**Hand-over after the customer visit: indoor delivery robot**

The customer makes equipment for restaurants and salons and sells it through dealers. Staff are short everywhere, so they want a self-driving robot with three open trays that runs between kitchen and tables, at 300 a year. Dealers repair on site with hand tools.

**Carrying**
- 10 kg on each tray, taken off from either side.
- Each tray takes a 356 mm round serving tray. The lower two need 280 mm of clear height for bottles.
- The top tray lies between 800 and 1,050 mm from the floor. Standing staff pick the table on a touch screen.

**Getting about**
- At most 520 mm wide, 620 long and 1,450 high. It turns round within 800 mm.
- At most 60 kg empty, because two people lift it out of the van.
- At least 1 m/s on the level. Fully loaded it climbs ramps of 5 degrees and stands on them without power.
- It crosses door strips 8 mm high.
- A full shift of 10 hours on one charge.

**Safety and surroundings**
- An emergency stop within reach from both ends. From full speed on the level it stands within 0.5 m, and only a deliberate act starts it again.
- Dry rooms, IP20, with the odd spilt drink.

**What it must fit**
- Their wall dock stays as it is: two sprung contacts one above the other, 77 and 119 mm from the floor, 29.2 V and 7 A. The robot may arrive 40 mm off to either side.
- Their hand charger has a 16 mm round two-pin plug (GX16).

**Money and means**
- Parts and labour about €3,500 a robot, and no more than €30,000 for tools.
- They have an assembly hall with a small machine shop. Nearby are foundries, injection and rubber moulders, sheet-metal and welding firms, plastics formers, tube benders, printing bureaus, turning and milling shops, platers and board assemblers.

## Design

## What floor, aisle and load ask

I estimate 50 kg empty. With 30 kg of load and 3 kg in reserve I design for 83 kg, or 814 N.

- Ramp of 5°, rolling resistance 0.02: 814 × (0.087 + 0.02) = 87 N. Gaining 0.5 m/s each second adds 42 N, so 129 N.
- Standing on the ramp: 814 × 0.087 = 71 N.
- Shift: 63 W on average × 10 h = 630 Wh.

## Two open sides make the tower an arch

| Choice | Option | At the brief's limits | Result |
|---|---|---|---|
| Tower | One rear mast | Two upper trays hang out: 2 × 98 N × 0.21 m = 41 N m standing moment; the stop is far from the front | no |
| | Four corner posts | Sides stay open, but screen and stop still need a bridge, and there are four posts to clad instead of two columns | no |
| | Arch, a column at each end | Trays rest at both ends; sides open 426 mm wide | **chosen** |
| Running gear | Drive wheels and castors fixed to the chassis | Front castors on an 8 mm strip lift the tyres by 8 × 259/372 = 5.6 mm | no |
| | Drive wheels on sprung arms | Springs set to 40% of the empty weight give 196 N; 129 N of thrust then needs a friction of 0.66 | no |
| | Rockers, each with a wheel and a front castor | Tyre load grows with the payload, to about 320 N; friction 0.40 | **chosen** |

The trays are 445 × 420 mm. The lowest lies 291 mm up, on standoffs through the deck. The others follow at a pitch of 318 mm, which puts the top one at 927 mm. The head slopes at 35° towards the screen end, with the glass about 1,230 mm up for someone standing. The stop button sits on top of the arch, 90 mm ahead of the middle, so both ends can reach it.

An upper tray weighs about 120 N loaded. With the load at one end, one of its two folded brackets takes nearly all of it, 25 mm from the column: 3,000 N mm on 236 × 1.9 mm of steel gives 21 MPa.

## Rockers that keep the tyres loaded

Each rocker swings on a pin 60 mm above the floor, 55 mm ahead of the axle and 80 mm behind the castor's swivel. The low pivot keeps braking from levering much load off the tyres. With an 8 mm strip under the castor the rocker turns 3.3° against the chassis, and 4.8° with it under the tyre. The range is 4.5° up and 6° down.

The axle lies 55 mm ahead of the robot's middle, and the turning circle is 736 mm. Directly under the pivot it would be 834 mm and miss the 800.

A shock absorber's coil presses the tail down with 17 N and a polyurethane buffer presses it up with 12 N. Together they centre the rocker and damp the tower's nod; the shock absorber's ends are its stops.

The tyre runs 52 mm outboard of the rocker. If one side carries the whole front load, a bush sees 255 N, plus 324 × 52/38.4 = 439 N from the tyre's offset, plus 128 N when the castor trails sideways. On 12 × 12 mm of bronze that is under 6 MPa.

## Motor and brake at the wheel

An in-line gearmotor about 150 mm long would run from the wheel's inner face, 157 mm off centre, through the battery. A 6.5 inch hub motor needs no such room and no reducer.

| Per wheel | Needed | Available |
|---|---|---|
| Torque on the ramp | 87 × 0.0825/2 = 3.6 N m | 6 N m rated |
| The same, speeding up | 5.3 N m | 6 N m rated, 15 peak |
| Holding without power | 2.9 N m | 5 N m spring brake |
| Speed | 1 m/s | 830°/s × 82.5 mm = 1.2 m/s |

The axle's flats are clamped between carrier and cap by four M5. At 5.5 N m these press with 22 kN.

## Plates, posts and profile

Three plates are stacked on posts. The bottom one carries running gear, battery and motor driver; the middle one boards, computer and lidar; the top one the arch of 20 × 40 profile. One post locates the middle plate, and a second, in a slot, fixes its angle. The other two have wide holes, so it seats with every post already tight.

The lower plates are steel: two castor bridges are welded into the bottom one, and weight is welcome there. The top plate is aluminium. In steel it would weigh 4 kg more, which counts against the 60 kg and sits higher.

## A skin for €30,000 of tools

Injection moulds for six shells of this size would, I expect, overrun the tool budget with the first one. Formed ABS needs only simple tools. It asks for 1.5° of draft and rounded edges, and its wall varies, so seats for bosses are routed to a depth measured from the outside.

The bumper runs all round the skirt and stands at least 5 mm outside shell and deck. Ending halfway along the sides, it would leave the rear bare when the robot backs or turns.

| Pieces | Material | Process |
|---|---|---|
| Base shell, skirt, deck, columns, head | ABS | vacuum formed, routed, painted |
| Inner covers, soffit | ABS sheet | laser cut; soffit bent hot |
| Bosses; shell blocks, contact holder | ABS | turned; routed |
| Bay sill | ABS | printed |
| Trays, brackets, bay panels, screen straps | steel DC01 | laser cut, folded; powder coated, straps zinc plated |
| Bottom and middle plate, castor bridges and mounts, deck beams, camera brackets, battery box | steel S235 | laser cut, folded where needed, zinc plated |
| Top plate, arch plates | aluminium 5052-H32 | laser cut |
| Uprights, cross members | aluminium 6063-T6 | sawn profile |
| Carriers, axle caps, pivot blocks | aluminium 6061-T6 | milled |
| Posts, spacers, sleeves; shock lugs | aluminium 6061-T6 | turned; sawn |
| Pivot pins | stainless 303 | turned |
| Contact strips | brass C360 | milled, nickel plated |
| Diffusers; camera windows | acrylic | routed; laser cut |
| Battery pads | foam | die cut |
| Two circuit boards | FR4 | assembled, varnished |

Bought: motors, castors, shock absorbers, buffers, battery, driver, computer, sensors, screen, switches, lights and bumper.

## A shift's energy, and a stop that brakes first

A 25.6 V, 25 Ah pack holds 640 Wh. It charges through two strips on the front wall or a GX16 socket in the rear bay; neither is live from the pack.

The stop button's two contacts act separately. One drops the holding relay; the other takes the enable from the driver, which slows down at 1.8 m/s² and lets the brakes fall in. That takes 1.2²/(2 × 1.8) = 0.40 m. Only the start button brings the drives back.

## Leads past a moving rocker and up the columns

Motor cables leave through the axles' bores and have a loop for the rocker's swing. Screen, stop and light leads rise through a hatch in the top plate, whose rubber trim seals against the deck, but for two notches 13 mm up where leads cross it, so that spills run off outside it. They climb the columns in clips. Leads to the head have at least 150 mm of slack, so they are plugged in before it closes.

## Building it up, and repairs from below

1. Bottom plate with bridges and buffers, then both rockers in their blocks, then wheels and castors.
2. Driver, cameras, posts, middle plate, electronics and bay panels.
3. Base shell from above, skirt from below.
4. Arch frame, bolted down by four M8 tie bolts; then deck, covers, columns and head.
5. Brackets and trays; last the battery, which plugs itself in as its box rises.

On blocks 120 mm high, a castor or the battery comes out after four screws, and a wheel with its cap once its lead is unplugged from the driver. Boards and computer come out through the hatch, under the lowest tray and the deck.

## Check against the brief

| Target | Verdict |
|---|---|
| 10 kg a tray, both sides | met; 21 MPa in the brackets, whose steel yields at 140 or more |
| 356 mm serving tray | met; 442 × 417 between the lips |
| 280 mm over the lower two | met; 309 at the screws, 282 where the brackets hang down beside the columns |
| Top tray 800 to 1,050 | met; 927 |
| 520 × 620 × 1,450 | met; 460 × 556 × 1,308, or up to 520 × 556 with the wider base |
| Turn within 800 | met; 736, or up to about 770 with the wider base |
| 60 kg | about 50 estimated, before the larger pack, wider base and ballast; to be weighed with them |
| 1 m/s | met; 1.2 |
| 5° ramp | torque and brakes met, even if ballast brings the empty robot to 60 kg: 3.9 N m to climb and 3.2 to stand, per wheel; grip to be tested, as weight moves off the tyres uphill |
| 8 mm strips | to be tested; backing slowly I expect only 4 to 5 mm without a run-up, a likely miss, so the navigation turns the robot round and takes every strip nose first, which needs room to turn at each door; the customer has yet to be asked whether there is any |
| 10 hours | missed as the pack ages: a new one lasts 10.2, to be tested, but faded to 80% it lasts only 640 × 0.8/63 = 8.1; to last a shift even then, the pack must hold at least 630/0.8 = 790 Wh, or 31 Ah, which adds about 1.4 kg and needs a larger box; that leaves only 1% over the estimated 63 W, so the draw measured with the ballast fitted must settle the size |
| Stop within 0.5 m | 0.40 calculated; to be tested |
| Stop reach, deliberate restart | met; the button is 1,308 mm up, 188 mm in from the front and 368 mm from the rear, and only the start button restarts the drives |
| Dock and charger | heights, width and plug met: strips at 77 and 119, 113 long, so 56 to either side for the 40 asked, GX16 socket; to be tested that the dock's contacts reach the strips, which lie up to 12 mm behind the bumper's front and must stand further out if they don't |
| IP20, spilt drinks | to be tested |
| Repair with hand tools | met for running gear, battery, boards and computer, which are held by screws; open for rangers and dock camera, which are glued into the base shell and need screwed holders |
| €3,500, €30,000 tools | not costed; formed shells, laser-cut sheet, sawn profile and hub motors serve it, but both sums must be worked out from quotes before release |

Weak spots; those that could hurt someone must change:
- Empty, it overturns at an estimated 55 N of steady side push near the top, 11% of its weight. A narrow base can't give much more, so wheels and castors must stand further apart, in a base of up to the 520 mm allowed; whether the arch must also come down has to be worked out and proved by push tests. The model doesn't have the wider base, the ballast or the larger pack yet, and the robot must not be released without them.
- A steady forward push of about 44 N on the screen lifts the rear castors of an empty robot, and it nods slowly to its stops. That is the price of the rockers. Ballast low at the rear must raise both pushes; its mass has to be worked out within the 60 kg. It costs some running time and grip on ramps, and it loads the castors that must follow over an 8 mm strip, so ramps and strips must be tested with it fitted.
- Headroom over the top tray falls to about 150 mm at the screen end.
- No floor sensor looks to the rear, so it may back only over floor it has just crossed. Turning on the spot still swings the rear castors outside that floor, so floor sensors must be added at the rear.
- The bumper cushions only a creeping contact; at speed lidar and cameras must stop the robot first. Near people it therefore slows to a creep that the bumper does cushion, and it stops if lidar, cameras or computer fall silent. Nothing looks straight behind, so it always backs and turns on the spot at that creep; impact tests have to set the creep's speed, and rounds will take longer.

design.py (build123d, millimetres) builds the pieces and their assembly, and ends with product, the parts list, where each made piece names the folder of its shop programs. Its other words: bodies: what moves as one, the first standing still; joins: how the copies of a body hold; joints: a tree, each at 0 in the pose drawn; stops: copies that meet at the end of a range; loops: pins that close a linkage; rolls: how it runs on the floor; springs: their two ends; cables: drawn only; order: each copy with the way it comes from, and how far; show: about six seconds of the product at work; along: threaded on before the wire is fixed; bends: pressed aside as the other moves; carries: the load of its use; yearly: how many are made in a year; spec: the ratings, loads, sizes and flows of such a product; drives: what moves each axis; tools: tool points with their payload. Part 1 of 4:

FILE: design.py
"""Three-tray delivery robot: a differential-drive base under a white arch. +y is forward (the sensor end); the screen end trails."""
import functools
import math

from build123d import *


# ================================================================ sizes
THIN, SHEET, PLATE, THICK = 1.52, 1.9, 3.04, 4.76  # stock sheet and plate
WALL = 3  # ABS shells as formed, and ABS sheet
CLEAR = {3: 3.4, 4: 4.5, 5: 5.5, 6: 6.6, 8: 9, 10: 11}  # clearance holes
LEAD_IN = 0.5
RELIEF = 2  # slot at the end of a bend

# ---- swivel castor 75 on a top plate
CASTOR_D, CASTOR_W = 75, 24  # wheel and its soft tread
CASTOR_H, CASTOR_OFF = 100, 22  # from the floor to the face that seats on the product; trail
CASTOR_PLATE, CASTOR_PLATE_R, CASTOR_PITCH, CASTOR_SCREW = 60, 6, 48, 5  # screwed on from below, through its well in the bottom plate
CASTOR_HEAD, CASTOR_CUP, CASTOR_KING = 44, 8.5, 12  # cup of the ball race, and king pin
CASTOR_T, CASTOR_HUB, CASTOR_AXLE = 2.5, 29, 8  # the sheet of plate and fork, the room between the fork's legs, and its axle

# ---- main switch, 31 x 25
ROCKER_L = 31  # rim length, in front of the panel
ROCKER_W = 25  # rim width
ROCKER_RIM = 2.2  # rim thickness
ROCKER_CUT_L = 28.5  # cut-out length
ROCKER_CUT_W = 22  # cut-out width
ROCKER_PANEL_MIN = 0.8  # thinnest panel
ROCKER_PANEL_MAX = 3  # thickest panel
ROCKER_DEPTH = 17  # body depth behind the panel's front, without the tabs
ROCKER_TILT = 8  # tilt of the rocker to either side
ROCKER_TAB_W = 6.3  # width of the push-on tabs
ROCKER_TAB_L = 9  # length of the tabs
ROCKER_TABS = [[0, -5.5], [0, 5.5], [10, -5.5], [10, 5.5]]  # tabs' places, x and y

# ---- start button, 19 mm
START_BARREL = 19  # barrel thread, major diameter
START_HEAD = 22  # head diameter
START_HEAD_H = 2  # head height
START_BUTTON = 14.5  # button diameter
START_RAISE = 0.3  # how far the button stands above the head
START_TRAVEL = 2.5  # button travel
START_THREAD_L = 16  # threaded length behind the panel's front
START_DEPTH = 30  # depth behind the panel's front, without the tabs
START_TABS = [[-4.75, 0], [0, 0], [4.75, 0]]  # tabs' places, x and y
START_TAB_L = 7  # tab length
START_NUT = 22  # nut across flats
START_PANEL = 2  # panel thickness for which the nut is drawn
START_RING = []  # diameter of the light ring, on lit sizes

# ---- charging socket, GX16
SOCKET_RING = 2  # pins on the circle
SOCKET_MID = 0  # pins in the middle, 0 or 1
SOCKET_PC = 7.6  # pins' circle
SOCKET_PIND = 2  # pin diameter
SOCKET_THREAD = 16  # thread, pitch 1 mm
SOCKET_FRONT = 11.5  # from the panel's back to the front end
SOCKET_FLANGE = 19  # flange diameter
SOCKET_FT = 2.5  # flange thickness
SOCKET_REAR = 16  # diameter behind the flange
SOCKET_BACK = 7.5  # from the panel's back to the insert's end
SOCKET_CUP = 4.5  # length of the solder cups
SOCKET_L = 23.5  # length overall
SOCKET_INSIDE = 13.2  # bore for the plug
SOCKET_NUT = 18  # nut across flats
SOCKET_NUTT = 2  # nut thickness

# ---- stop button, 16 mm
STOP_D = 16  # threaded body in the hole
STOP_COLLAR = 20  # collar diameter
STOP_COLLAR_H = 5  # collar height
STOP_HEAD = 30  # mushroom head diameter
STOP_HEAD_H = 14  # head height
STOP_RISE = 27  # head's top above the panel, without a key
STOP_TRAVEL = 4  # travel to the latch
STOP_KEY_D = 0  # lock barrel in the head, 0 for twist release
STOP_PANEL = 2  # panel thickness that it is drawn for
STOP_MAX_PANEL = 3.5  # thickest panel
STOP_NUT = 20  # fixing ring diameter
STOP_NUT_H = 4  # fixing ring height
STOP_DEEP = 28  # depth behind the panel's front, without solder tabs
STOP_BLOCK_W = 8.8  # width of one contact block
STOP_BLOCK_L = 17.8  # length of the contact blocks
STOP_BLOCKS = 2  # contact blocks side by side
STOP_SCREW = 0  # head of a terminal screw, turned from behind (0: solder tabs)
STOP_TERM_W = 2.8  # solder tab's width (0: screw terminals)
STOP_TERM_T = 0.5  # solder tab's thickness
STOP_TERM_L = 6  # solder tab's length

# ---- running gear: on each side a carrier rocks on a pivot, with the drive wheel behind it and a castor ahead, so that both share every load
WHEEL_D, WHEEL_W, TRACK = 165, 46, 360  # 6.5 inch hub motors
AXLE_Y, AXLE_Z = 55, WHEEL_D / 2  # close behind the pivot, so that the tyres carry 40% of the loaded robot
AXLE_D, AXLE_FLATS, AXLE_BORE = 16, 14, 8
CARRIER_X, PIVOT_Y, PIVOT_Z = 128, 110, 60  # far ahead of the centre of mass; low, so that braking and reversing lever little load off the tyres
ROCK_UP, ROCK_DOWN = 4.5, 6  # degrees of its nose, enough for a sill of 10 under the castor and under the tyre
FRONT_CASTOR_Y, REAR_CASTOR_X, REAR_CASTOR_Y = 190, 140, -182
PIVOT_ARM, CASTOR_ARM, PIVOT_DROP = PIVOT_Y - AXLE_Y, FRONT_CASTOR_Y - AXLE_Y, AXLE_Z - PIVOT_Z
CARRIER_W, CARRIER_H, CARRIER_R, CARRIER_STEP_R = 26, 30, 3, 10
CARRIER_LEG, CARRIER_NOSE, CARRIER_TAIL = 26, 14, 10  # its leg's width, its nose's thickness, and its length behind the shock absorber
CARRIER_STEP, CARRIER_RAMP = 6, 15  # slopes up to the seats of tail and nose, and up to the nose's top
CARRIER_SEAT = CASTOR_H + THICK - AXLE_Z
MOUNT_PITCH, MOUNT_SCREW = 40, 5  # hold the castor's mount
CAP_L, CAP_R, CAP_TOP, CAP_GAP, CAP_PITCH_X, CAP_PITCH_Y, CAP_SCREW, CAP_THREAD = 38, 3, 23, 0.5, 14, 26, 5, 14
GROOVE_W = AXLE_D + 0.1
PIN_D, PIN_PLAY, PIN_L, PIN_GROOVE_D, PIN_GROOVE_W, PIN_SCREW, PIN_SCREW_L = 12, 0.05, 50, 10, 6, 5, 8  # it runs free in the bushes, whose bores close as they are pressed in
BUSH_D, BUSH_PRESS, BUSH_L, BUSH_FLANGE_D, BUSH_FLANGE, END_PLAY = 18, 0.03, 12, 24, 3, 0.2
BLOCK_W, BLOCK_L, BLOCK_H, BLOCK_ROOF = 50.8, 66.675, 65, 12  # stock bar
BLOCK_EAR, BLOCK_EAR_L = 28, 28  # each cheek reaches down through the bottom plate to the pivot
BLOCK_GAP = CARRIER_W + 2 * (BUSH_FLANGE + END_PLAY)
BLOCK_PITCH, BLOCK_SCREW, BLOCK_THREAD = 48, 5, 13
BRIDGE_INSIDE, BRIDGE_L, BRIDGE_TAB = 96, 62, 30
FRONT_WELL_D, FRONT_WELL_Y, REAR_WELL_D = 108, 194, 92  # the castors swivel in the bottom plate

# ---- two springs centre each carrier: the shock absorber's coil presses its tail down, and a cellular buffer presses it up, harder as the body nods
SHOCK_Y, SHOCK_L, SHOCK_D, SHOCK_BORE, SHOCK_ROD = -10, 72, 15, 12, 5  # upright, inboard of the tail; between its eyes on a level floor
SHOCK_EYE, SHOCK_EYE_W, SHOCK_BUSH, SHOCK_SEAT, SHOCK_SEAT_T, SHOCK_PISTON, SHOCK_GUIDE = 16, 10, 12, 12, 2, 4, 6
COIL_D, COIL_WIRE, COIL_RATE, COIL_FREE = 19, 1.6, 1.4, 60  # N/mm; it presses with 17 N on a level floor, and with 3 N at full length
EYE_PIN_D, EYE_PIN_L, EYE_PLAY, EYE_SCREW, EYE_THREAD = 8, 20, 0.1, 6, 11  # shoulder screws ISO 7379 carry both eyes
LUG_W, LUG_H, LUG_L, LUG_PITCH, LUG_SCREW = 15.875, 19.05, 40, 26, 5  # stock bar; holds the upper eye under the middle plate
BUFFER_Y, BUFFER_D, BUFFER_H, BUFFER_SQUEEZE, BUFFER_RATE, BUFFER_STUD = 15, 16, 20, 1.5, 8, 4  # N/mm; it presses with 12 N on a level floor, and with 73 N at the end

# ---- chassis
FLOOR_W, FLOOR_L, FLOOR_R, FLOOR_Z = 434, 518, 90, 70
POST_Y, POST_D, POST_L, POST_SCREW, POST_THREAD, TIE_THREAD = 86, 19.05, 110, 8, 26, 24  # stock bar
SHORT_POST_L, SHORT_POST_THREAD = POST_L - BLOCK_H, 18  # stands on a pivot block
POST_SPIGOT_D, POST_SPIGOT, POST_PILOT, POST_SEAT_D = 12.8, 6, 3, 13  # a spigot at the top, and a pilot at the foot; their seats are drilled
POST_FLOAT = 1  # only the rear left post locates the middle plate; the rear right one stands in a slot, and the front ones in wide holes
SPACER_L, SPACER_BORE, SPACER_SEAT_D, SPACER_SEAT = 75, 8.5, POST_SEAT_D, 4
STANDOFF_BOARD, STANDOFF_SKIRT, STANDOFF_DECK = 12, 10, 23  # those of the deck pass through it and carry the tray
FLOOR_TOP = FLOOR_Z + THICK
MID_Z = FLOOR_TOP + POST_L
MID_TOP = MID_Z + PLATE
TOP_PLATE_Z = MID_TOP + SPACER_L
FRAME_Z = TOP_PLATE_Z + THICK
MID_W, MID_REAR_Y, MID_FRONT_Y, TONGUE_W = 292, -236, 130, 66
TOP_PLATE_INSET = 6
HATCH_W, HATCH_L, HATCH_R, HATCH_Y = 170, 280, 20, -50  # under the deck, clear of its seams: boards, fuses and computer come out here
TRIM_WALL, TRIM_LAP, TRIM_T, TRIM_LIP = 1.5, 6, 2, 20.4  # its edge trim seals against the deck, so spills drain off the plate's rim
TRIM_NOTCH_W, TRIM_DAM = 70, 13  # the columns' leads cross it high above the plate
CLIP_BASE, CLIP_T, CLIP_W, CLIP_ROWS = 16, 2, 8, (330, 680)  # cable clips
MOTOR_CABLE_X, MOTOR_CLIP_Y, MOTOR_CABLE_D, COLUMN_CABLE_D = 90, 62, 6, 4
BATTERY_W, BATTERY_L, BATTERY_H, BATTERY_Y, BATTERY_PLAY = 150, 250, 109, -55, 0.5  # it stands on its box's floor
PLUG_X, PLUG_Y, PLUG_W, PLUG_L, PLUG_IN = -45, -17, 28, 13, 10  # the pack plugs itself in as it rises
PLUG_FLANGE_W, PLUG_FLANGE_L, PLUG_FLANGE_T, PLUG_PITCH, PLUG_BACK = 56, 22, 3, 46, 10
PLUG_FLOAT, PLUG_ROOM = 2, 2.5  # its nose follows the pack each way, clear of the middle plate
BOX_PLAY, BOX_LIP, BOX_SIDE_L, BOX_END_L, BOX_RELIEF = 1, 60, 70, 120, 4
BOX_EAR, BOX_EAR_L, BOX_PITCH_X, BOX_PITCH_Y = 20, 34, 178, 112  # the box hangs under the bottom plate by its ears
BOX_HALF_W, BOX_HALF_L, BOX_Z = BATTERY_W / 2 + BATTERY_PLAY + PLATE, BATTERY_L / 2 + BATTERY_PLAY + PLATE, FLOOR_Z - PLATE
BATTERY_Z = BOX_Z + PLATE
PAD_W, PAD_L, PAD_R, PAD_H, PAD_PITCH = 70, 60, 5, 8, 150  # sponge of 20 kPa; squeezed by 28%, they hold the battery down with three times its weight
DRIVER_W, DRIVER_L, DRIVER_H, DRIVER_Y, DRIVER_PITCH_X, DRIVER_PITCH_Y, DRIVER_THREAD = 150, 90, 31, 138, 130, 50, 8
COMPUTER_W, COMPUTER_L, COMPUTER_H, COMPUTER_Y, COMPUTER_PITCH_X, COMPUTER_PITCH_Y = 150, 84, 36, -146, 140, 64
EAR, EAR_T = 11, 2  # the computer's mounting ears
GROMMET_HOLE, GROMMET_WALL, GROMMET_Y = 28, 4, 110  # an XT60 plug passes
GROMMETS = [(-45, GROMMET_Y), (-10, GROMMET_Y), (25, GROMMET_Y), (-112, -190), (112, -190)]

# ---- boards; connectors stand upright, at (x, y) from the board's middle
BOARD_T, BOARD_R, BOARD_HOLE, BOARD_MARGIN = 1.6, 3, 3.2, 5
BOARD_Z = MID_Z + STANDOFF_BOARD
STANDOFF_HOLE = 4.2  # M3 self-clinching standoff
POWER_W, POWER_L, POWER_Y = 150, 84, 38
POWER_PLUGS = {"battery": (-45, 33), "drive": (-10, 33), "dock": (25, 33), "socket": (52, 33), "enable": (-68, -3), "start": (-68, -16),
               "switch": (-55, -35), "stop": (-36, -35), "link": (-8, -35), "screen": (22, -35), "computer": (50, -35)}
CONTROL_W, CONTROL_L, CONTROL_Y = 130, 56, -56
CONTROL_PLUGS = {"left ranger": (-46, 14), "bumper": (-31, 14), "link": (-8, 14), "driver": (18, 14), "right ranger": (42, 14),
                 "left floor": (-45, -20), "rear light": (-14, -21), "front light": (10, -21), "computer": (40, -21), "right floor": (50, 0)}

# ---- upper frame
PROFILE_W, PROFILE_L, PROFILE_R = 20, 40, 1.5  # T-slot profile 20 x 40, slot 6
SLOT_W, SLOT_LIP, SLOT_ROOM, SLOT_WALL, SLOT_DEEP = 6.2, 1.6, 10.8, 3.5, 6.5
PORT_D, PORT_SCREW, PORT_THREAD = 4.2, 5, 16
UPRIGHT_X, REAR_UPRIGHT_L, FRONT_UPRIGHT_L = 98, 820, 980
SIDE_X = UPRIGHT_X + PROFILE_W / 2
BEAM_FLANGE, BEAM_WEB, BEAM_LIP, BEAM_HORN, BEAM_ROWS, BEAM_BOLT_X = 40, STANDOFF_DECK - WALL, 17, 100, (30, 85), 132  # the deck lies on the webs
ARCH_LEG, ARCH_ROWS, ARCH_GAP = 130, (30, 110), 3
SLOPE_MEMBER, TOP_MEMBERS = -90, (30, 168)  # from the screen's middle up the slope; y under the top

# ---- skin
DRAFT = 1.5
SEAM = 1  # between shells, each trimmed to 0.5
EDGE_R = 4.5
END_Y = 265  # outer faces of columns and deck
BAND = 52  # thickness of the arch
SEAM_Y = END_Y - BAND  # the shells meet here
NECK_SEAM_Z = 1075  # the head meets the screen column where its round begins
UPRIGHT_Y = SEAM_Y + WALL + PROFILE_L / 2
COLUMN_W, COLUMN_EDGE_R = 255, 6
TOP_Z = 1287
SHOULDER_Z, SHOULDER_R, SLOPE, RIDGE_R, CROWN_R = 1110, 65, 35, 25, 54
SOFFIT_W, SOFFIT_R, SOFFIT_RIDGE_R, SOFFIT_LAP = 246, 20, 40, 28
DECK_W, DECK_R, DECK_H = 448, 80, 35
DECK_Z1 = FRAME_Z + STANDOFF_DECK
DECK_Z0 = DECK_Z1 - DECK_H
INSERT_D, INSERT_KNURL, INSERT_L, INSERT_HOLE = 5.6, 6.3, 8, 10  # heat-set insert M4: its hole, and its knurl
INSERT_FLANGE_D, INSERT_FLANGE = 10, 1  # the screw clamps cover or plate against this flange, so that it doesn't pull on the knurl
BOSS_D, BOSS_X, BOSS_FOOT_D, BOSS_FOOT = 12.7, 60, 25.4, 3
SEAT_WALL = 2.2  # what a routed seat leaves of a shell, measured from its outside, so the wall as formed doesn't matter
BOSS_L = BAND - WALL - INSERT_FLANGE - SEAT_WALL
LOOSE_HOLE = 5.5  # for the M4 screws of bosses and shell blocks, between their large washers and the inserts' flanges
REAR_BOSS_ROWS, FRONT_BOSS_ROWS = (350, 700, 1000), (350, 750, 1140)
HEAD_BOSS_X, SLOPE_BOSS, TOP_BOSSES = 70, -133, (65, 133)
STOP_BOSS_X, STOP_BOSSES = 35, (62, 128)  # take a blow on the stop button
COVER_SCREW_Z = 400
LIGHT_L, LIGHT_W, LIGHT_Z, LIGHT_PROUD = 370, 17, 655, 0.5
DIFFUSER_FLANGE, DIFFUSER_T = 6, 2.5
SCREEN_W, SCREEN_H, SCREEN_R, SCREEN_Y, GLASS_T = 232, 130, 10, -97, 1.8
VIEW_W, VIEW_H, PANE_ROOM = 198, 112, 1
CASE_W, CASE_H, CASE_R, CASE_DEEP = 210, 116, 4, 24
STRAP_X, STRAP_W, STRAP_PITCH, STRAP_L = 60, 20, 75, 160  # on the panel's M4 holes
TAPE_W, TAPE_T, TAPE_FITTED = 12, 3, 2  # foam under the straps' feet
STOP_Y, STOP_HOLE, WELL_D, WELL_DEEP = 90, 16.2, 44, 6
SPEAKER_X, SPEAKER_Y, SPEAKER_W, SPEAKER_L, SPEAKER_H, SPEAKER_PITCH = 66, 99, 70, 40, 20, 60

BASE_W, BASE_R, BASE_REAR_Y, BASE_FRONT_Y, BASE_Z0, BASE_Z1, FRONT_LEAN = 450, 96, -268, 270, 61, 212, 5.5
NECK_W, NECK_R, NECK_REAR_Y, NECK_DRAFT = 406, 78, -247, 8
NECK_SIDE_Y, NECK_FRONT_Y, NECK_FRONT_W, NECK_FLANGE = 84, 140, 150, 14  # leaves the lidar 232 degrees
NECK_Z = DECK_Z0 - 0.56
POCKET_W, POCKET_Z = 314, 137
CAMERA_YAW, CAMERA_LEAN, CAMERA_FACE = 36, 16, 199  # a facet's turn, lean, and distance from the middle at the base's top
CHEEK_YAW, CHEEK_LEAN, CHEEK_FACE = -39, 5, 95
NOSE_Y, NOSE_LEAN, NOSE_KNEE_Z = 222, 26, 150
WINDOW_X, WINDOW_Z, WINDOW_L, WINDOW_W = 47, 154, 82, 20
CAMERA_L, CAMERA_W, CAMERA_T, CAMERA_BACK, CAMERA_PITCH = 60, 17, 12, 17, 26
CAMERA_BRACKET_W, CAMERA_FOOT, CAMERA_FOOT_HOLE = 40, 30, 21
LENS_D, LENS_Z = 14, 188
RANGER_X, RANGER_Z, RANGER_PITCH, RANGER_D = 127, 122, 21, 14
CONTACT_L, CONTACT_W, CONTACT_Z, CONTACT_PITCH, CONTACT_PROUD = 113, 14, 98, 42, 2
CONTACT_T, CONTACT_BEVEL, CONTACT_SCREWS, CONTACT_THREAD = 11, 1, 84, 7.2
CONTACT_SHOULDER, CONTACT_DRAW = 1.5, 1  # a strip bears on the shell's outside, and its screws have room to draw it there
TERMINAL_WINDOW_L, TERMINAL_WINDOW_W, TERMINAL_X = 48, 11, -14  # the terminal lies on the brass itself
HOLDER_W, HOLDER_H, HOLDER_R, HOLDER_T = 128, 66, 6, 10
FIT = 0.3  # play of a piece that is bonded into a routed opening
CLIFF_X, CLIFF_Y, CLIFF_YAW, CLIFF_TILT = 62, 232, 20, 35  # floor sensors, under the top plate and over the lidar's plane; they see from 0.16 to 1.1 m ahead
CLIFF_W, CLIFF_L, CLIFF_H, CLIFF_EAR_T, CLIFF_PITCH, CLIFF_CLIP_Y = 24, 20, 14, 3, 34, 175
LIDAR_Y, LIDAR_W, LIDAR_H, LIDAR_PITCH, LIDAR_HOLE, LIDAR_HOLE_R = 178, 50, 70, 40, 56, 7
BAY_W, BAY_TOP, BAY_R, SILL_Z = 117, 162, 25, 64
DIVIDER_X, DIVIDER_T, BAY_PLAY = -17, 3, 1
LEDGE_T, LEDGE_H, LEDGE_GAP = 4.5, 7, 0.5  # back the panels' lower edges
SWITCH_PANEL_Y, SOCKET_PANEL_Y, PANEL_X, PANEL_FLANGE_Y, PANEL_SCREW_Y = -243, -250, 74, -212, -222
SWITCH_X, ROCKER_Z, START_Z, SOCKET_X, SOCKET_Z = -42, 88, 146, 22, 147
FOOT_SCREW_X, FOOT_SCREW_Z, FOOT_SCREW_D, FOOT_SCREW_L, FOOT_PILOT, FOOT_LUG = -24, 69.5, 2.9, 9.5, 2.2, 9  # holds the switch panel to the sill
ROCKER_CUT, START_HOLE, SOCKET_HOLE = (ROCKER_CUT_L + 0.2, ROCKER_CUT_W), 19.2, 16.2  # the catalogue cut-outs, with 0.2 of play
SKIRT_W, SKIRT_L, SKIRT_R, SKIRT_Z0, SKIRT_LIP = 424, 520, 79, 34, 6  # behind the bumper, which so stands 5 or more outside shell and deck
SKIRT_Z1 = FLOOR_Z - STANDOFF_SKIRT
SKIRT_WEB, SKIRT_TAB, SKIRT_TAB_W, SKIRT_SEAT, SKIRT_SEAT_D = 6, 32, 19, 2.6, 12.7
SKIRT_SIDE_SCREWS, SKIRT_END_SCREWS = {-1: (195, 108), 1: (195, 149)}, {-1: (86, 241), 1: (58, 238)}
SHELL_BLOCK_X, SHELL_BLOCK_ROWS, SHELL_BLOCK_L, SHELL_BLOCK_H, SHELL_BLOCK_R = 198, (-136, 166), 25, 15, 3.5  # their screws lie inside the skirt's opening
SHELL_BLOCK_ENDS = (-8, 24.5)  # from the screw; the far one lies in a routed seat, so the wall as formed doesn't matter
BUMPER_DEEP, BUMPER_R = 18, 8
BUMPER_LEAD_X, BUMPER_LEAD_Y = -214, 190  # its ends meet here

# ---- trays
TRAY_W, TRAY_L, TRAY_R, TRAY_PITCH = 445, 420, 45, 318
SIDE_LIP_L, SIDE_LIP_H, SIDE_LIP_R = 322, 17, 3
END_LIP_L, END_LIP_H, END_LIP_R = 318, 25, 10
TRAY_SCREW_X, TRAY_SCREW_Y = 97, 188
BRACKET_L, BRACKET_REACH, BRACKET_DROP, BRACKET_SCREW = 236, 38, 34, 22
SLEEVE_D, SLEEVE_HOLE = 12.7, 13.5  # the brackets clamp to the uprights through metal
CLINCH_HOLE = 5.4  # M4 self-clinching nut
DECK_HOLE = 9  # passes a standoff
TRAY_Z = [DECK_Z1 + k * TRAY_PITCH for k in range(3)]
SHELF_ROWS = [z - BRACKET_SCREW for z in TRAY_Z[1:]]

UP = (Align.CENTER, Align.CENTER, Align.MIN)
DOWN = (Align.CENTER, Align.CENTER, Align.MAX)
SIDES = (-1, 1)


# ================================================================ helpers
def tan(angle):
    return math.tan(math.radians(angle))


def sin(angle):
    return math.sin(math.radians(angle))


def cos(angle):
    return math.cos(math.radians(angle))


def grid(x, y, middle_y=0):
    """Four places, x and y to each side of the middle."""
    return [(i * x, middle_y + j * y) for j in SIDES for i in SIDES]


def both_sides(half):
    """The corners of a right half, followed by their mirror images."""
    return half + [(-c[0], *c[1:]) for c in reversed(half)]


def rounded_outline(corners):
    """A face through corners (u, v) or (u, v, radius)."""
    with BuildSketch() as outline:
        Polygon(*[c[:2] for c in corners], align=None)
        for u, v, radius in (c for c in corners if len(c) > 2 and c[2]):
            fillet(outline.vertices().sort_by_distance((u, v, 0))[0], radius)
    face = outline.sketch.face()
    return face if face.normal_at().Z > 0 else -face


def bent_section(corners, t):
    """The section of a bent strip. The corners (u, v, inner radius if not t) lie on one face, the metal to their left."""
    points = [Vector(*c[:2]) for c in corners]
    ways = [(b - a).normalized() for a, b in zip(points, points[1:])]
    near, far = [], []
    for corner, point, before, after in zip(corners, points, ways[:1] + ways, ways + ways[-1:]):
        radius, turn = corner[2] if len(corner) > 2 else t, before.cross(after).Z
        other = point + Vector(0, 0, 1).cross(before + after) * t / (1 + before.dot(after))
        bent = abs(turn) > 1e-6
        near.append((point.X, point.Y, bent and radius + t * (turn > 0)))
        far.append((other.X, other.Y, bent and radius + t * (turn < 0)))
    return rounded_outline(near + far[::-1])


def turned(profile, axis=Axis.Z):
    """A solid of revolution from corners (radius, z), or (x, radius) about the x axis."""
    with BuildPart() as part:
        with BuildSketch(Plane.XZ):
            add(rounded_outline(profile))
        revolve(axis=axis)
    return part.part


def crease(part, edge):
    """The angle between the faces that meet at an edge."""
    a, b = [f.normal_at(edge @ 0.5) for f in part.faces() if any(edge.is_same(e) for e in f.edges())]
    return a.get_angle(b)


def facing(point, normal, x_dir=None):
    """A place at point whose z axis is normal."""
    return Location(Plane(origin=point, x_dir=x_dir, z_dir=normal))


OVER = Rot(180, 0, 0)  # a screw that comes from below


# ================================================================ the skin's surfaces
def slope_z(y, inset=0):
    return SHOULDER_Z + (y + END_Y) * tan(SLOPE) - inset / cos(SLOPE)


def ridge_y(inset=0):
    return (TOP_Z - inset - slope_z(0, inset)) / tan(SLOPE)


def base_front_y(z):
    return BASE_FRONT_Y - (z - BASE_Z0) * tan(FRONT_LEAN)


def camera_face(z):
    return CAMERA_FACE + (BASE_Z1 - z) * tan(CAMERA_LEAN)


def leaning(point, yaw, lean):
    """A place on a wall that looks forward, turned toward +x by yaw and leaning back; its x axis is level."""
    return facing(point, (sin(yaw) * cos(lean), cos(yaw) * cos(lean), sin(lean)), (-cos(yaw), sin(yaw), 0))


def on_front(x, z):
    return leaning((x, base_front_y(z), z), 0, FRONT_LEAN)


RIM_W = COLUMN_W + 2 * BAND * tan(DRAFT)  # a column's width at its open side
HEAD_SEAMS = Vector(0, BAND / 2 - END_Y, NECK_SEAM_Z), Vector(0, SEAM_Y, TOP_Z - BAND / 2)
COVER_W = round(RIM_W - 2 * WALL - 2 * SEAM)
SOFFIT_Y, SOFFIT_Z = SEAM_Y - WALL, TOP_Z - BAND
COVER_TOP = {-1: NECK_SEAM_Z, 1: SOFFIT_Z - SOFFIT_R}
LAP_SCREW_Z = {side: top - SOFFIT_LAP / 2 for side, top in COVER_TOP.items()}
BOSS_ROWS = {-1: REAR_BOSS_ROWS, 1: FRONT_BOSS_ROWS}
UPRIGHT_L = {-1: REAR_UPRIGHT_L, 1: FRONT_UPRIGHT_L}
SCREEN = facing((0, SCREEN_Y, slope_z(SCREEN_Y)), (0, -sin(SLOPE), cos(SLOPE)), (1, 0, 0))
STOP = Pos(0, STOP_Y, TOP_Z - WELL_DEEP)
LIGHTS = {side: facing((0, side * END_Y, LIGHT_Z), (0, side, 0), (0, 0, 1)) for side in SIDES}
WINDOW_Y = (camera_face(WINDOW_Z) - WINDOW_X * sin(CAMERA_YAW)) / cos(CAMERA_YAW)
WINDOWS = [leaning((side * WINDOW_X, WINDOW_Y, WINDOW_Z), side * CAMERA_YAW, CAMERA_LEAN) for side in SIDES]
LENS = leaning((0, NOSE_Y + (BASE_Z1 - LENS_Z) * tan(NOSE_LEAN), LENS_Z), 0, NOSE_LEAN)
RANGERS = [on_front(side * RANGER_X, RANGER_Z) for side in SIDES]
HOLDER = on_front(0, CONTACT_Z)
CONTACTS = [HOLDER * Pos(0, side * CONTACT_PITCH / 2) for side in SIDES]
MEMBERS = [SCREEN * Pos(0, SLOPE_MEMBER, WALL - BAND)] + [Pos(0, y, SOFFIT_Z + WALL) for y in TOP_MEMBERS]  # their faces on the soffit
COLUMN_BOSSES = {side: [facing((s * BOSS_X, side * (SEAM_Y + WALL), z), (0, side, 0)) for z in BOSS_ROWS[side] for s in SIDES] for side in SIDES}
HEAD_BOSSES = [place * Pos(side * HEAD_BOSS_X, 0) for place in [SCREEN * Pos(0, SLOPE_BOSS, WALL - BAND)] + [Pos(0, y, SOFFIT_Z + WALL) for y in TOP_BOSSES] for side in SIDES]
HEAD_BOSSES += [Pos(side * STOP_BOSS_X, y, SOFFIT_Z + WALL) for y in STOP_BOSSES for side in SIDES]
SOFFIT_NUTS = [place * Pos(side * UPRIGHT_X, PROFILE_W / 2) for place in MEMBERS for side in SIDES]
SOFFIT_CORNERS = [(-SOFFIT_Y, slope_z(-SOFFIT_Y, BAND), SOFFIT_R), (ridge_y(BAND), SOFFIT_Z, SOFFIT_RIDGE_R), (SOFFIT_Y, SOFFIT_Z, SOFFIT_R)]


def arch_outline(inset, foot_z):
    end, top = END_Y - inset, TOP_Z - inset
    return rounded_outline([(-end, foot_z), (end, foot_z), (end, top, CROWN_R - inset), (ridge_y(inset), top, RIDGE_R - inset), (-end, slope_z(-end, inset), SHOULDER_R - inset)])


@functools.cache
def column_body(side, inset=0, past=0, low_z=DECK_Z0 - 5):
    """A column with the deck's end, at the front (side 1) or rear (side -1); it reaches past its seam by past, and is trimmed open underneath."""
    near, far = side * (SEAM_Y - past), side * (END_Y + 5)
    half = lambda y: COLUMN_W / 2 - inset + (END_Y - abs(y)) * tan(DRAFT)
    fall = lambda y: inset + (abs(y) - SEAM_Y) * tan(DRAFT)
    with BuildPart() as column:
        with BuildSketch(Plane.YZ):
            add(arch_outline(inset, DECK_Z0 + DECK_H / 2))
        extrude(amount=COLUMN_W, both=True)
        with BuildSketch():
            add(rounded_outline(both_sides([(half(near), near), (half(far), far)])))
        extrude(amount=2 * TOP_Z, mode=Mode.INTERSECT)
        fillet([e for e in column.edges() if abs(e.center().X) > COLUMN_W / 4 and abs(e.center().Y - near) > 0.1 and e.center().Z > DECK_Z1], COLUMN_EDGE_R - inset)
    with BuildPart() as body:
        with BuildSketch():
            RectangleRounded(DECK_W - 2 * inset, 2 * (END_Y - inset), DECK_R - inset)
        extrude(amount=2 * DECK_Z1)
        with BuildSketch(Plane.YZ):
            add(rounded_outline([(near, low_z + fall(near)), (far, low_z + fall(far)), (far, DECK_Z1 - fall(far)), (near, DECK_Z1 - fall(near))]))
        extrude(amount=DECK_W, both=True, mode=Mode.INTERSECT)
        fillet([e for e in body.edges() if abs(e.center().Y - near) > 0.1 and e.bounding_box().min.Z > DECK_Z0], EDGE_R - inset)
        add(column.part)
        if inset:  # inside, the sheet rounds the corner between column and deck
            for y, back in ((near, 0), (side * (END_Y - COLUMN_EDGE_R), 0), (side * (END_Y - inset - 0.2), 1.2)):
                with BuildSketch(Plane.XZ.offset(-y)):
                    x, z, leg = half(y) - back, DECK_Z1 - fall(y) - back / 2, 1.5 * inset
                    add(rounded_outline(both_sides([(x + leg, z - 1), (x + leg, z - 0.1), (x + 0.7, z + 0.7, inset / 2), (x - 0.1, z + leg), (x - 1, z + leg)])))
            loft(ruled=True)
    return body.part


def head_half(rise, inset=0):
    """The head's sides lean in from a line through both seams."""
    return (COLUMN_W + RIM_W) / 4 - inset - rise * tan(DRAFT)


@functools.cache
def head_body(inset=0):
    """The whole top of the arch with the stop button's well."""
    foot_z = NECK_SEAM_Z - 50
    with BuildPart() as head:
        with BuildSketch(Plane.YZ):
            add(arch_outline(inset, foot_z))
        extrude(amount=COLUMN_W, both=True)
        with BuildSketch(Plane(HEAD_SEAMS[0], (1, 0, 0), HEAD_SEAMS[0] - HEAD_SEAMS[1])):
            add(rounded_outline(both_sides([(head_half(rise, inset), rise) for rise in (-400, 200)])))
        extrude(amount=3 * END_Y, both=True, mode=Mode.INTERSECT)
        fillet([e for e in head.edges() if abs(e.center().X) > COLUMN_W / 4 and e.center().Z > foot_z + 1], COLUMN_EDGE_R - inset)
        floor_r = WELL_D / 2 + inset * tan(45 / 2)
        with Locations(STOP * Pos(0, 0, -inset)):
            add(turned([(0, 0), (floor_r, 0, 3 + inset), (floor_r + WELL_DEEP, WELL_DEEP, 6 - inset), (WELL_D, WELL_DEEP), (WELL_D, 20), (0, 20)]), mode=Mode.SUBTRACT)
    return head.part


@functools.cache
def deck_body(inset=0, low_z=DECK_Z0):
    with BuildPart() as deck:
        for z in (low_z, DECK_Z1 - inset):
            taper = inset + (z - DECK_Z0 - DECK_H / 2) * tan(DRAFT)
            with BuildSketch(Plane.XY.offset(z)):
                RectangleRounded(DECK_W - 2 * taper, 2 * (END_Y - taper), DECK_R - taper)
        loft(ruled=True)
        fillet(deck.edges().group_by(Axis.Z)[-1], EDGE_R - inset)
    return deck.part


def pocket_outline(z, inset):
    """The sensor pocket at height z: nose, camera facets, cheeks and side walls."""
    camera = camera_face(z) - inset / cos(CAMERA_LEAN)
    cheek = CHEEK_FACE + (BASE_Z1 - z) * tan(CHEEK_LEAN) - inset / cos(CHEEK_LEAN)
    nose = NOSE_Y + min((BASE_Z1 - z) * tan(NOSE_LEAN) - inset / cos(NOSE_LEAN), (BASE_Z1 - NOSE_KNEE_Z) * tan(NOSE_LEAN) + (NOSE_KNEE_Z - z) * tan(CHEEK_LEAN) - inset)
    side = POCKET_W / 2 + (z - POCKET_Z) * tan(DRAFT) + inset
    cross = sin(CAMERA_YAW - CHEEK_YAW)
    valley = ((camera * cos(CHEEK_YAW) - cheek * cos(CAMERA_YAW)) / cross, (cheek * sin(CAMERA_YAW) - camera * sin(CHEEK_YAW)) / cross)
    tip = ((camera - nose * cos(CAMERA_YAW)) / sin(CAMERA_YAW), nose)
    return rounded_outline(both_sides([(*tip, 12 - inset), (*valley, 8 + inset), (side, (cheek - side * sin(CHEEK_YAW)) / cos(CHEEK_YAW), 8 + inset), (side, BASE_FRONT_Y + 30)]))


def neck_outline(inset):
    half, slant = NECK_W / 2 - inset, math.degrees(math.atan2(NECK_FRONT_Y - NECK_SIDE_Y, (NECK_W - NECK_FRONT_W) / 2))
    return rounded_outline(both_sides([(half, NECK_REAR_Y + inset, NECK_R - inset), (half, NECK_SIDE_Y - inset * tan((90 - slant) / 2), 40 - inset),
                                       (NECK_FRONT_W / 2 - inset * tan(slant / 2), NECK_FRONT_Y - inset, 40 - inset)]))


@functools.cache
def base_body(inset=0, low_z=BASE_Z0):
    with BuildPart() as pocket:
        for z in (POCKET_Z - inset, NOSE_KNEE_Z - inset * tan((NOSE_LEAN + CHEEK_LEAN) / 2), BASE_Z1 + 10):
            with BuildSketch(Plane.XY.offset(z)):
                add(pocket_outline(z, inset))
        loft(ruled=True)
        fillet([e for e in pocket.edges().group_by(Axis.Z)[0] if e.center().Y < BASE_FRONT_Y + 29], 3 + inset)
    with BuildPart() as base:
        for z in (low_z, BASE_Z1 - inset):
            taper = inset + (z - BASE_Z0) * tan(DRAFT)
            rear, front = BASE_REAR_Y + taper, base_front_y(z) - inset / cos(FRONT_LEAN)
            with BuildSketch(Plane.XY.offset(z)):
                with Locations((0, (rear + front) / 2)):
                    RectangleRounded(BASE_W - 2 * taper, front - rear, BASE_R - taper)
        loft(ruled=True)
        add(pocket.part, mode=Mode.SUBTRACT)
        fillet([e for e in base.edges() if e.center().Z > low_z + 1 and crease(base.part, e) > 40], EDGE_R - inset)
        for z in (BASE_Z1 - inset, NECK_Z - inset):
            with BuildSketch(Plane.XY.offset(z)):
                add(neck_outline(inset + (z - BASE_Z1) * tan(NECK_DRAFT)))
        loft(ruled=True)
        fillet(base.edges().group_by(Axis.Z)[-1], EDGE_R - inset)
        fillet(base.faces().filter_by(Plane.XY).sort_by(Axis.Z)[-2].inner_wires()[0].edges(), EDGE_R + inset)
    return base.part


def skirt_outline(out):
    half, end = SKIRT_W / 2 + out, SKIRT_L / 2 + out
    return rounded_outline(both_sides([(half, -end, SKIRT_R + out), (half, end, SKIRT_R + out)]))


@functools.cache
def skirt_body(inset=0, brim=SKIRT_LIP + 10, low_z=SKIRT_Z0 - 5):
    """The skirt's wall on a brim, from which its lip is trimmed."""
    brim_z = SKIRT_Z0 + WALL - inset
    with BuildPart() as skirt:
        with BuildSketch(Plane.XY.offset(low_z)):
            add(skirt_outline(brim))
        extrude(amount=brim_z - low_z)
        for z in (brim_z, SKIRT_Z1 - inset):
            with BuildSketch(Plane.XY.offset(z)):
                add(skirt_outline(-inset - (z - SKIRT_Z0 - WALL) * tan(DRAFT)))
        loft(ruled=True)
        fillet(skirt.edges().group_by(Axis.Z)[-1], EDGE_R - inset)
        fillet(skirt.faces().filter_by(Plane.XY).sort_by(Axis.Z)[1].inner_wires()[0].edges(), WALL + inset)
    return skirt.part


# ---- openings that the router cuts, each in the frame of its place
def round_opening(d):
    with BuildSketch() as opening:
        Circle(d / 2)
    return opening.face()


def slot_opening(length, width):
    with BuildSketch() as opening:
        SlotOverall(length, width)
    return opening.face()


def square_opening(width, height, radius):
    return rounded_outline(both_sides([(width / 2, -height / 2, radius), (width / 2, height / 2, radius)]))


def contact_shank(play=0):
    return slot_opening(CONTACT_L - 2 * CONTACT_SHOULDER + play, CONTACT_W - 2 * CONTACT_SHOULDER + play)


def base_openings():
    bay = facing((0, BASE_REAR_Y, BASE_Z0), (0, -1, 0), (1, 0, 0))
    return {
        "NECK": [(Pos(0, 0, NECK_Z), neck_outline(NECK_FLANGE))],
        "LIDAR HOLE": [(Pos(0, LIDAR_Y, BASE_Z1), square_opening(LIDAR_HOLE, LIDAR_HOLE, LIDAR_HOLE_R))],
        "BAY": [(bay, rounded_outline(both_sides([(BAY_W / 2, -10, 5), (BAY_W / 2, BAY_TOP - BASE_Z0, BAY_R)])))],
        "CONTACT SLOTS": [(place, contact_shank(FIT)) for place in CONTACTS],
        "RANGER HOLES": [(place * Pos(side * RANGER_PITCH / 2, 0), round_opening(RANGER_D + FIT)) for place in RANGERS for side in SIDES],
        "LENS HOLE": [(LENS, round_opening(LENS_D + FIT))],
        "LEFT WINDOW": [(WINDOWS[0], slot_opening(WINDOW_L, WINDOW_W))],
        "RIGHT WINDOW": [(WINDOWS[1], slot_opening(WINDOW_L, WINDOW_W))],
    }


def head_openings():
    return {"SCREEN OPENING": [(SCREEN, square_opening(CASE_W + 1, CASE_H + 1, CASE_R))], "STOP BUTTON HOLE": [(STOP, round_opening(STOP_HOLE))]}


def column_openings(side):
    return {"LIGHT SLOT": [(LIGHTS[side], slot_opening(LIGHT_L + FIT, LIGHT_W + FIT))]}


def cutters(openings):
    return [place * Pos(0, 0, 1) * Solid.extrude(face, (0, 0, -3 * WALL)) for group in openings.values() for place, face in group]


def boss_seats(bosses):
    """Routed from the inside; each one's z axis points into the shell's hollow, from the seat's floor."""
    return [(place * Pos(0, 0, INSERT_FLANGE + BOSS_L) * OVER, round_opening(BOSS_FOOT_D + FIT)) for place in bosses]


def shell_block_outline(play=0):
    """From the screw out to the seat in the base shell's wall."""
    near, far = SHELL_BLOCK_ENDS
    return rounded_outline([(x, y * (SHELL_BLOCK_L + play) / 2, SHELL_BLOCK_R) for x, y in ((near, -1), (far, -1), (far, 1), (near, 1))])


SHELL_BLOCKS = [(side * SHELL_BLOCK_X, y) for y in SHELL_BLOCK_ROWS for side in SIDES]
SHELL_BLOCK_PLACES = [Pos(x, y, FLOOR_TOP) * Rot(0, 0, 180 * (x < 0)) for x, y in SHELL_BLOCKS]


def block_seats():
    """Routed from the rim; a block is pushed up to its seat's end."""
    return [(place * Pos(0, 0, SHELL_BLOCK_H) * OVER, shell_block_outline(FIT)) for place in SHELL_BLOCK_PLACES]


def seat_cutters(seats, height=WALL):
    return [place * Solid.extrude(face, (0, 0, height)) for place, face in seats]


def archway():
    """What the head's sides leave open, seen from the side."""
    return rounded_outline([(-SOFFIT_Y, NECK_SEAM_Z - 10, 5), *SOFFIT_CORNERS, (SOFFIT_Y, COVER_TOP[1] - 1), (SEAM_Y + 10, COVER_TOP[1] - 1, 5), (SEAM_Y + 10, NECK_SEAM_Z - 10, 5)])


def skirt_opening():
    """Clears wheels and castors, and leaves a tab at each screw."""
    x, y = SKIRT_W / 2 - SKIRT_WEB, SKIRT_L / 2 - SKIRT_WEB

    def quarter(end):
        (side_x, side_y), tab_x = SKIRT_SIDE_SCREWS[end], SKIRT_END_SCREWS[end][0] + 10
        near, far = side_y - SKIRT_TAB_W / 2, side_y + SKIRT_TAB_W / 2
        return [(u, end * v, radius) for u, v, radius in ((x, near, 4), (side_x - 10, near, 4), (side_x - 10, far, 4), (x, far, 4),
                                                          (x, y, SKIRT_R - SKIRT_WEB), (tab_x, y, 4), (tab_x, SKIRT_L / 2 - SKIRT_TAB, 4))]

    return rounded_outline(both_sides(quarter(-1)[::-1] + quarter(1)))


SKIRT_HOLES = [(side * x, end * y) for screws_at in (SKIRT_SIDE_SCREWS, SKIRT_END_SCREWS) for end, (x, y) in screws_at.items() for side in SIDES]
TRAY_HOLES = grid(TRAY_SCREW_X, TRAY_SCREW_Y)


# ================================================================ shells and covers
def make_base_shell():
    with BuildPart() as shell:
        add(base_body())
        add(base_body(WALL, BASE_Z0 - 5), mode=Mode.SUBTRACT)
        add(cutters(base_openings()) + seat_cutters(block_seats(), 2 * SHELL_BLOCK_H), mode=Mode.SUBTRACT)
    return shell.part


def make_skirt():
    with BuildPart() as skirt:
        add(skirt_body())
        add(skirt_body(WALL, SKIRT_LIP + 15, SKIRT_Z0 - 10), mode=Mode.SUBTRACT)
        with BuildSketch():
            add(skirt_outline(SKIRT_LIP))
            add(skirt_opening(), mode=Mode.SUBTRACT)
            with Locations(*SKIRT_HOLES):
                Circle(CLEAR[4] / 2, mode=Mode.SUBTRACT)
        extrude(amount=FLOOR_Z, mode=Mode.INTERSECT)
        with Locations(*[(x, y, SKIRT_Z1 - SKIRT_SEAT) for x, y in SKIRT_HOLES]):
            Cylinder(SKIRT_SEAT_D / 2, WALL, align=DOWN, mode=Mode.SUBTRACT)  # spot faces
    return skirt.part


def make_deck():
    with BuildPart() as deck:
        add(deck_body())
        add(deck_body(WALL, DECK_Z0 - 5), mode=Mode.SUBTRACT)
        with BuildSketch():
            Rectangle(2 * DECK_W, 2 * (SEAM_Y - SEAM))
            with Locations(*TRAY_HOLES):
                Circle(DECK_HOLE / 2, mode=Mode.SUBTRACT)
        extrude(amount=2 * DECK_Z1, mode=Mode.INTERSECT)
    return deck.part


def column(side, top_z):
    with BuildPart() as shell:
        add(column_body(side, low_z=DECK_Z0 - 10))
        add(column_body(side, WALL, 1), mode=Mode.SUBTRACT)
        with Locations((0, 0, DECK_Z0)):
            Box(2 * DECK_W, 3 * END_Y, top_z - DECK_Z0, align=UP, mode=Mode.INTERSECT)
        add(cutters(column_openings(side)) + seat_cutters(boss_seats(COLUMN_BOSSES[side])), mode=Mode.SUBTRACT)
    return shell.part


def make_screen_column():
    return column(-1, NECK_SEAM_Z - SEAM)


def make_sensor_column():
    return column(1, TOP_Z + 1)


def make_head():
    with BuildPart() as head:
        add(head_body())
        add(head_body(WALL), mode=Mode.SUBTRACT)
        with Locations((0, SEAM_Y - SEAM, NECK_SEAM_Z)):
            Box(2 * COLUMN_W, 3 * END_Y, TOP_Z, align=(Align.CENTER, Align.MAX, Align.MIN), mode=Mode.INTERSECT)
        with BuildSketch(Plane.YZ):
            add(archway())
        extrude(amount=COLUMN_W, both=True, mode=Mode.SUBTRACT)
        add(cutters(head_openings()) + seat_cutters(boss_seats(HEAD_BOSSES)), mode=Mode.SUBTRACT)
    return head.part


def inner_cover(side):
    """Drawn flat."""
    with BuildPart() as cover:
        with BuildSketch():
            add(rounded_outline(both_sides([(COVER_W / 2, DECK_Z1, 2), (COVER_W / 2, COVER_TOP[side] - SEAM, 2)])))
            for x, rows, d in ((UPRIGHT_X, (COVER_SCREW_Z, LAP_SCREW_Z[side]), CLEAR[5]), (UPRIGHT_X, SHELF_ROWS, SLEEVE_HOLE), (BOSS_X, BOSS_ROWS[side], LOOSE_HOLE)):
                with Locations(*[(s * x, z) for z in rows for s in SIDES]):
                    Circle(d / 2, mode=Mode.SUBTRACT)
        extrude(amount=WALL)
    return cover.part


def make_rear_cover():
    return inner_cover(-1)


def make_front_cover():
    return inner_cover(1)


SPEAKERS = [Pos(side * SPEAKER_X, SPEAKER_Y, SOFFIT_Z + WALL) for side in SIDES]
SPEAKER_HOLES = [place * Pos(side * SPEAKER_PITCH / 2, 0) for place in SPEAKERS for side in SIDES]
LAP_HOLES = [facing((s * UPRIGHT_X, side * SEAM_Y, LAP_SCREW_Z[side]), (0, side, 0)) for side in SIDES for s in SIDES]


def make_soffit():  # closes the head from below
    with BuildPart() as soffit:
        with BuildSketch(Plane.YZ):
            add(bent_section([(-SOFFIT_Y, COVER_TOP[-1] - SOFFIT_LAP), *SOFFIT_CORNERS, (SOFFIT_Y, COVER_TOP[1] - SOFFIT_LAP)], WALL))
        extrude(amount=SOFFIT_W / 2, both=True)
        for places, d in ((SOFFIT_NUTS + LAP_HOLES, CLEAR[5]), (HEAD_BOSSES, LOOSE_HOLE), (SPEAKER_HOLES, CLEAR[3])):
            with Locations(*places):
                Cylinder(d / 2, 2 * WALL + 1, mode=Mode.SUBTRACT)
        with Locations(*SPEAKERS):
            with GridLocations(7, 0, 6, 1):  # sound slots
                add(extrude(slot_opening(28, 3.5).rotate(Axis.Z, 90), WALL + 1, both=True, mode=Mode.PRIVATE), mode=Mode.SUBTRACT)
    return soffit.part


BOSS_NECK = BOSS_L - BOSS_FOOT - (BOSS_FOOT_D - BOSS_D) / 2


def make_boss():  # its foot is cemented into a seat in a shell; its free end, at z = 0, takes an insert
    return turned([(0, INSERT_HOLE), (INSERT_D / 2, INSERT_HOLE), (INSERT_D / 2, 0), (BOSS_D / 2 - LEAD_IN, 0), (BOSS_D / 2, LEAD_IN), (BOSS_D / 2, BOSS_NECK),
                   (BOSS_FOOT_D / 2, BOSS_L - BOSS_FOOT), (BOSS_FOOT_D / 2, BOSS_L), (0, BOSS_L)])

def make_shell_block():  # cemented into a seat in the base shell; it stands on the bottom plate
    with BuildPart() as block:
        with BuildSketch():
            add(shell_block_outline())
            Circle(INSERT_D / 2, mode=Mode.SUBTRACT)
        extrude(amount=SHELL_BLOCK_H)
        Cylinder((INSERT_FLANGE_D + FIT) / 2, INSERT_FLANGE, align=UP, mode=Mode.SUBTRACT)  # the insert's flange lies flush
    return block.part


FOOT_SCREW = facing((FOOT_SCREW_X, SWITCH_PANEL_Y, FOOT_SCREW_Z), (0, -1, 0))


def make_bay_sill():
    outer_y, inner_y, half = BASE_REAR_Y + FIT, SWITCH_PANEL_Y + FOOT_SCREW_L + 1, BAY_W / 2 - BAY_PLAY
    with BuildPart() as sill:
        with BuildSketch(Plane.XY.offset(SKIRT_Z1)):
            add(rounded_outline(both_sides([(half, outer_y, 1), (half, inner_y)])))
            with Locations(*[(side * (BAY_W / 2 - 13), outer_y + 5) for side in SIDES]):
                SlotOverall(20, 3, mode=Mode.SUBTRACT)  # for the tabs of a door
        extrude(amount=SILL_Z - SKIRT_Z1)
        for side, panel_y in zip(SIDES, (SWITCH_PANEL_Y, SOCKET_PANEL_Y)):
            y, top = panel_y + SHEET + LEDGE_GAP, SILL_Z + LEDGE_H
            with BuildSketch(Plane.YZ.offset(DIVIDER_X)):
                add(rounded_outline([(y, SILL_Z), (y + LEDGE_T, SILL_Z), (y + LEDGE_T, top), (y + 1, top), (y, top - 1)]))
            extrude(amount=side * half - DIVIDER_X)
        with BuildSketch(Plane.YZ.offset(DIVIDER_X)):
            foot_y = SOCKET_PANEL_Y - 8
            add(rounded_outline([(foot_y, SILL_Z), (SWITCH_PANEL_Y + 3, SILL_Z), (SWITCH_PANEL_Y + 3, BAY_TOP + 4, 2), (foot_y - 3, BAY_TOP + 4, 2)]))
        extrude(amount=DIVIDER_T / 2, both=True)
        y, top = SWITCH_PANEL_Y + SHEET, FOOT_SCREW_Z + FOOT_LUG / 2
        with BuildSketch(Plane.YZ.offset(FOOT_SCREW_X)):
            add(rounded_outline([(y, SILL_Z), (inner_y, SILL_Z), (inner_y, top), (y + 1, top), (y, top - 1)]))
        extrude(amount=FOOT_LUG / 2, both=True)
        with Locations(FOOT_SCREW):
            Cylinder(FOOT_PILOT / 2, 2 * FOOT_SCREW_L, align=DOWN, mode=Mode.SUBTRACT)
    return sill.part


def make_diffuser():  # z = 0 is the column's face
    with BuildPart() as diffuser:
        with BuildSketch(Plane.XY.offset(-WALL)):
            SlotOverall(LIGHT_L, LIGHT_W)
        extrude(amount=WALL + LIGHT_PROUD)
        with BuildSketch(Plane.XY.offset(-WALL)):
            SlotOverall(LIGHT_L + 2 * DIFFUSER_FLANGE, LIGHT_W + 2 * DIFFUSER_FLANGE)
        extrude(amount=-DIFFUSER_T)
    return diffuser.part


def make_camera_window():
    with BuildPart() as window:
        with BuildSketch():
            SlotOverall(WINDOW_L - FIT, WINDOW_W - FIT)
        extrude(amount=-WALL)
    return window.part


CONTACT_THREADS = [(x, 0) for x in (-CONTACT_SCREWS / 2, TERMINAL_X, CONTACT_SCREWS / 2)]


def make_contact_strip():  # z = 0 is its back
    with BuildPart() as strip:
        extrude(contact_shank(), CONTACT_T - CONTACT_PROUD)
        with BuildSketch(Plane.XY.offset(CONTACT_T - CONTACT_PROUD)):
            SlotOverall(CONTACT_L, CONTACT_W)
        extrude(amount=CONTACT_PROUD)
        chamfer(strip.edges().group_by(Axis.Z)[-1], CONTACT_BEVEL)
        with Locations(*CONTACT_THREADS):
            Cylinder(4 / 2, CONTACT_THREAD, align=UP, mode=Mode.SUBTRACT)  # M4
    return strip.part


CONTACT_SEAT = CONTACT_T - CONTACT_PROUD - WALL + CONTACT_DRAW


def make_contact_holder():  # z = 0 lies on the shell's inside
    with BuildPart() as holder:
        with BuildSketch():
            RectangleRounded(HOLDER_W, HOLDER_H, HOLDER_R)
            with GridLocations(CONTACT_SCREWS, CONTACT_PITCH, 2, 2):
                Circle(CLEAR[4] / 2, mode=Mode.SUBTRACT)
            with GridLocations(0, CONTACT_PITCH, 1, 2):
                SlotOverall(TERMINAL_WINDOW_L, TERMINAL_WINDOW_W, mode=Mode.SUBTRACT)
        extrude(amount=-HOLDER_T)
        with BuildSketch():
            with GridLocations(0, CONTACT_PITCH, 1, 2):
                add(contact_shank(FIT))
        extrude(amount=-CONTACT_SEAT, mode=Mode.SUBTRACT)
    return holder.part


# ================================================================ folded and cut metal
def lip(reach, length, height, t, corner_r):
    """A side bent up from a floor, its outer face at x = reach."""
    with BuildPart() as side:
        with BuildSketch(Plane.XZ):
            add(bent_section([(reach - 4 * t, 0), (reach, 0), (reach, height)], t))
        extrude(amount=length / 2, both=True)
        fillet(side.edges().filter_by(Axis.X).group_by(Axis.Z)[-1], corner_r)
    return side.part


def lip_room(reach, length, t, relief=RELIEF):
    """What a floor gives up to such a side: the bend, and a relief at each end."""
    with BuildSketch() as room:
        with Locations((reach, 0)):
            Rectangle(4 * t, length + 2 * relief)
            with GridLocations(0, length + relief, 1, 2):
                SlotOverall(6 * t + relief, relief)
    return room.sketch


def make_tray():
    lips = [(turn, TRAY_W / 2, SIDE_LIP_L, SIDE_LIP_H, SIDE_LIP_R) for turn in (0, 180)] + [(turn, TRAY_L / 2, END_LIP_L, END_LIP_H, END_LIP_R) for turn in (90, 270)]
    with BuildPart() as tray:
        with BuildSketch():
            RectangleRounded(TRAY_W, TRAY_L, TRAY_R)
            for turn, reach, length, _, _ in lips:
                add(lip_room(reach, length, THIN), rotation=turn, mode=Mode.SUBTRACT)
            with Locations(*TRAY_HOLES):
                Circle(CLEAR[4] / 2, mode=Mode.SUBTRACT)
        extrude(amount=THIN)
        for turn, reach, length, height, corner_r in lips:
            add(lip(reach, length, height, THIN, corner_r), rotation=(0, 0, turn))
    return tray.part


def make_tray_bracket():  # origin: the corner between tray and inner cover
    with BuildPart() as bracket:
        with BuildSketch(Plane.YZ):
            add(bent_section([(0, -BRACKET_DROP), (0, 0), (-BRACKET_REACH, 0)], SHEET))
        extrude(amount=BRACKET_L / 2, both=True)
        fillet(bracket.edges().filter_by(Axis.Z).group_by(Axis.Y)[0] + bracket.edges().filter_by(Axis.Y).group_by(Axis.Z)[0], 5)
        with Locations(*[(side * TRAY_SCREW_X, TRAY_SCREW_Y - SEAM_Y) for side in SIDES]):
            Hole(CLINCH_HOLE / 2)
        with Locations(*[facing((side * UPRIGHT_X, 0, -BRACKET_SCREW), (0, 1, 0)) for side in SIDES]):
            Hole(CLEAR[5] / 2)
    return bracket.part


POSTS = grid(CARRIER_X, POST_Y)  # the front ones stand on the pivot blocks
REAR_CASTORS, FRONT_CASTORS = [(side * REAR_CASTOR_X, REAR_CASTOR_Y) for side in SIDES], [(side * CARRIER_X, FRONT_CASTOR_Y) for side in SIDES]
BOX_HOLES = grid(BOX_PITCH_X / 2, BOX_PITCH_Y / 2, BATTERY_Y)
DRIVER_HOLES = grid(DRIVER_PITCH_X / 2, DRIVER_PITCH_Y / 2, DRIVER_Y)
COMPUTER_HOLES = grid(COMPUTER_PITCH_X / 2, COMPUTER_PITCH_Y / 2, COMPUTER_Y)
LIDAR_HOLES = grid(LIDAR_PITCH / 2, LIDAR_PITCH / 2, LIDAR_Y)
BLOCK_THREADS = grid((BLOCK_W + BLOCK_GAP) / 4, BLOCK_PITCH / 2)
BLOCK_HOLES, CHEEK_HOLES = [grid(CARRIER_X + side * BLOCK_THREADS[1][0], BLOCK_PITCH / 2, PIVOT_Y) for side in SIDES]  # inner and outer cheeks
CASTOR_THREADS, MOUNT_HOLES = grid(CASTOR_PITCH / 2, CASTOR_PITCH / 2), [(0, side * MOUNT_PITCH / 2) for side in SIDES]
BUFFERS = [(side * CARRIER_X, BUFFER_Y) for side in SIDES]
LUG_X, SHOCK_X = CARRIER_X - (CARRIER_W - LUG_W) / 2, CARRIER_X - (CARRIER_W + EYE_PIN_L) / 2
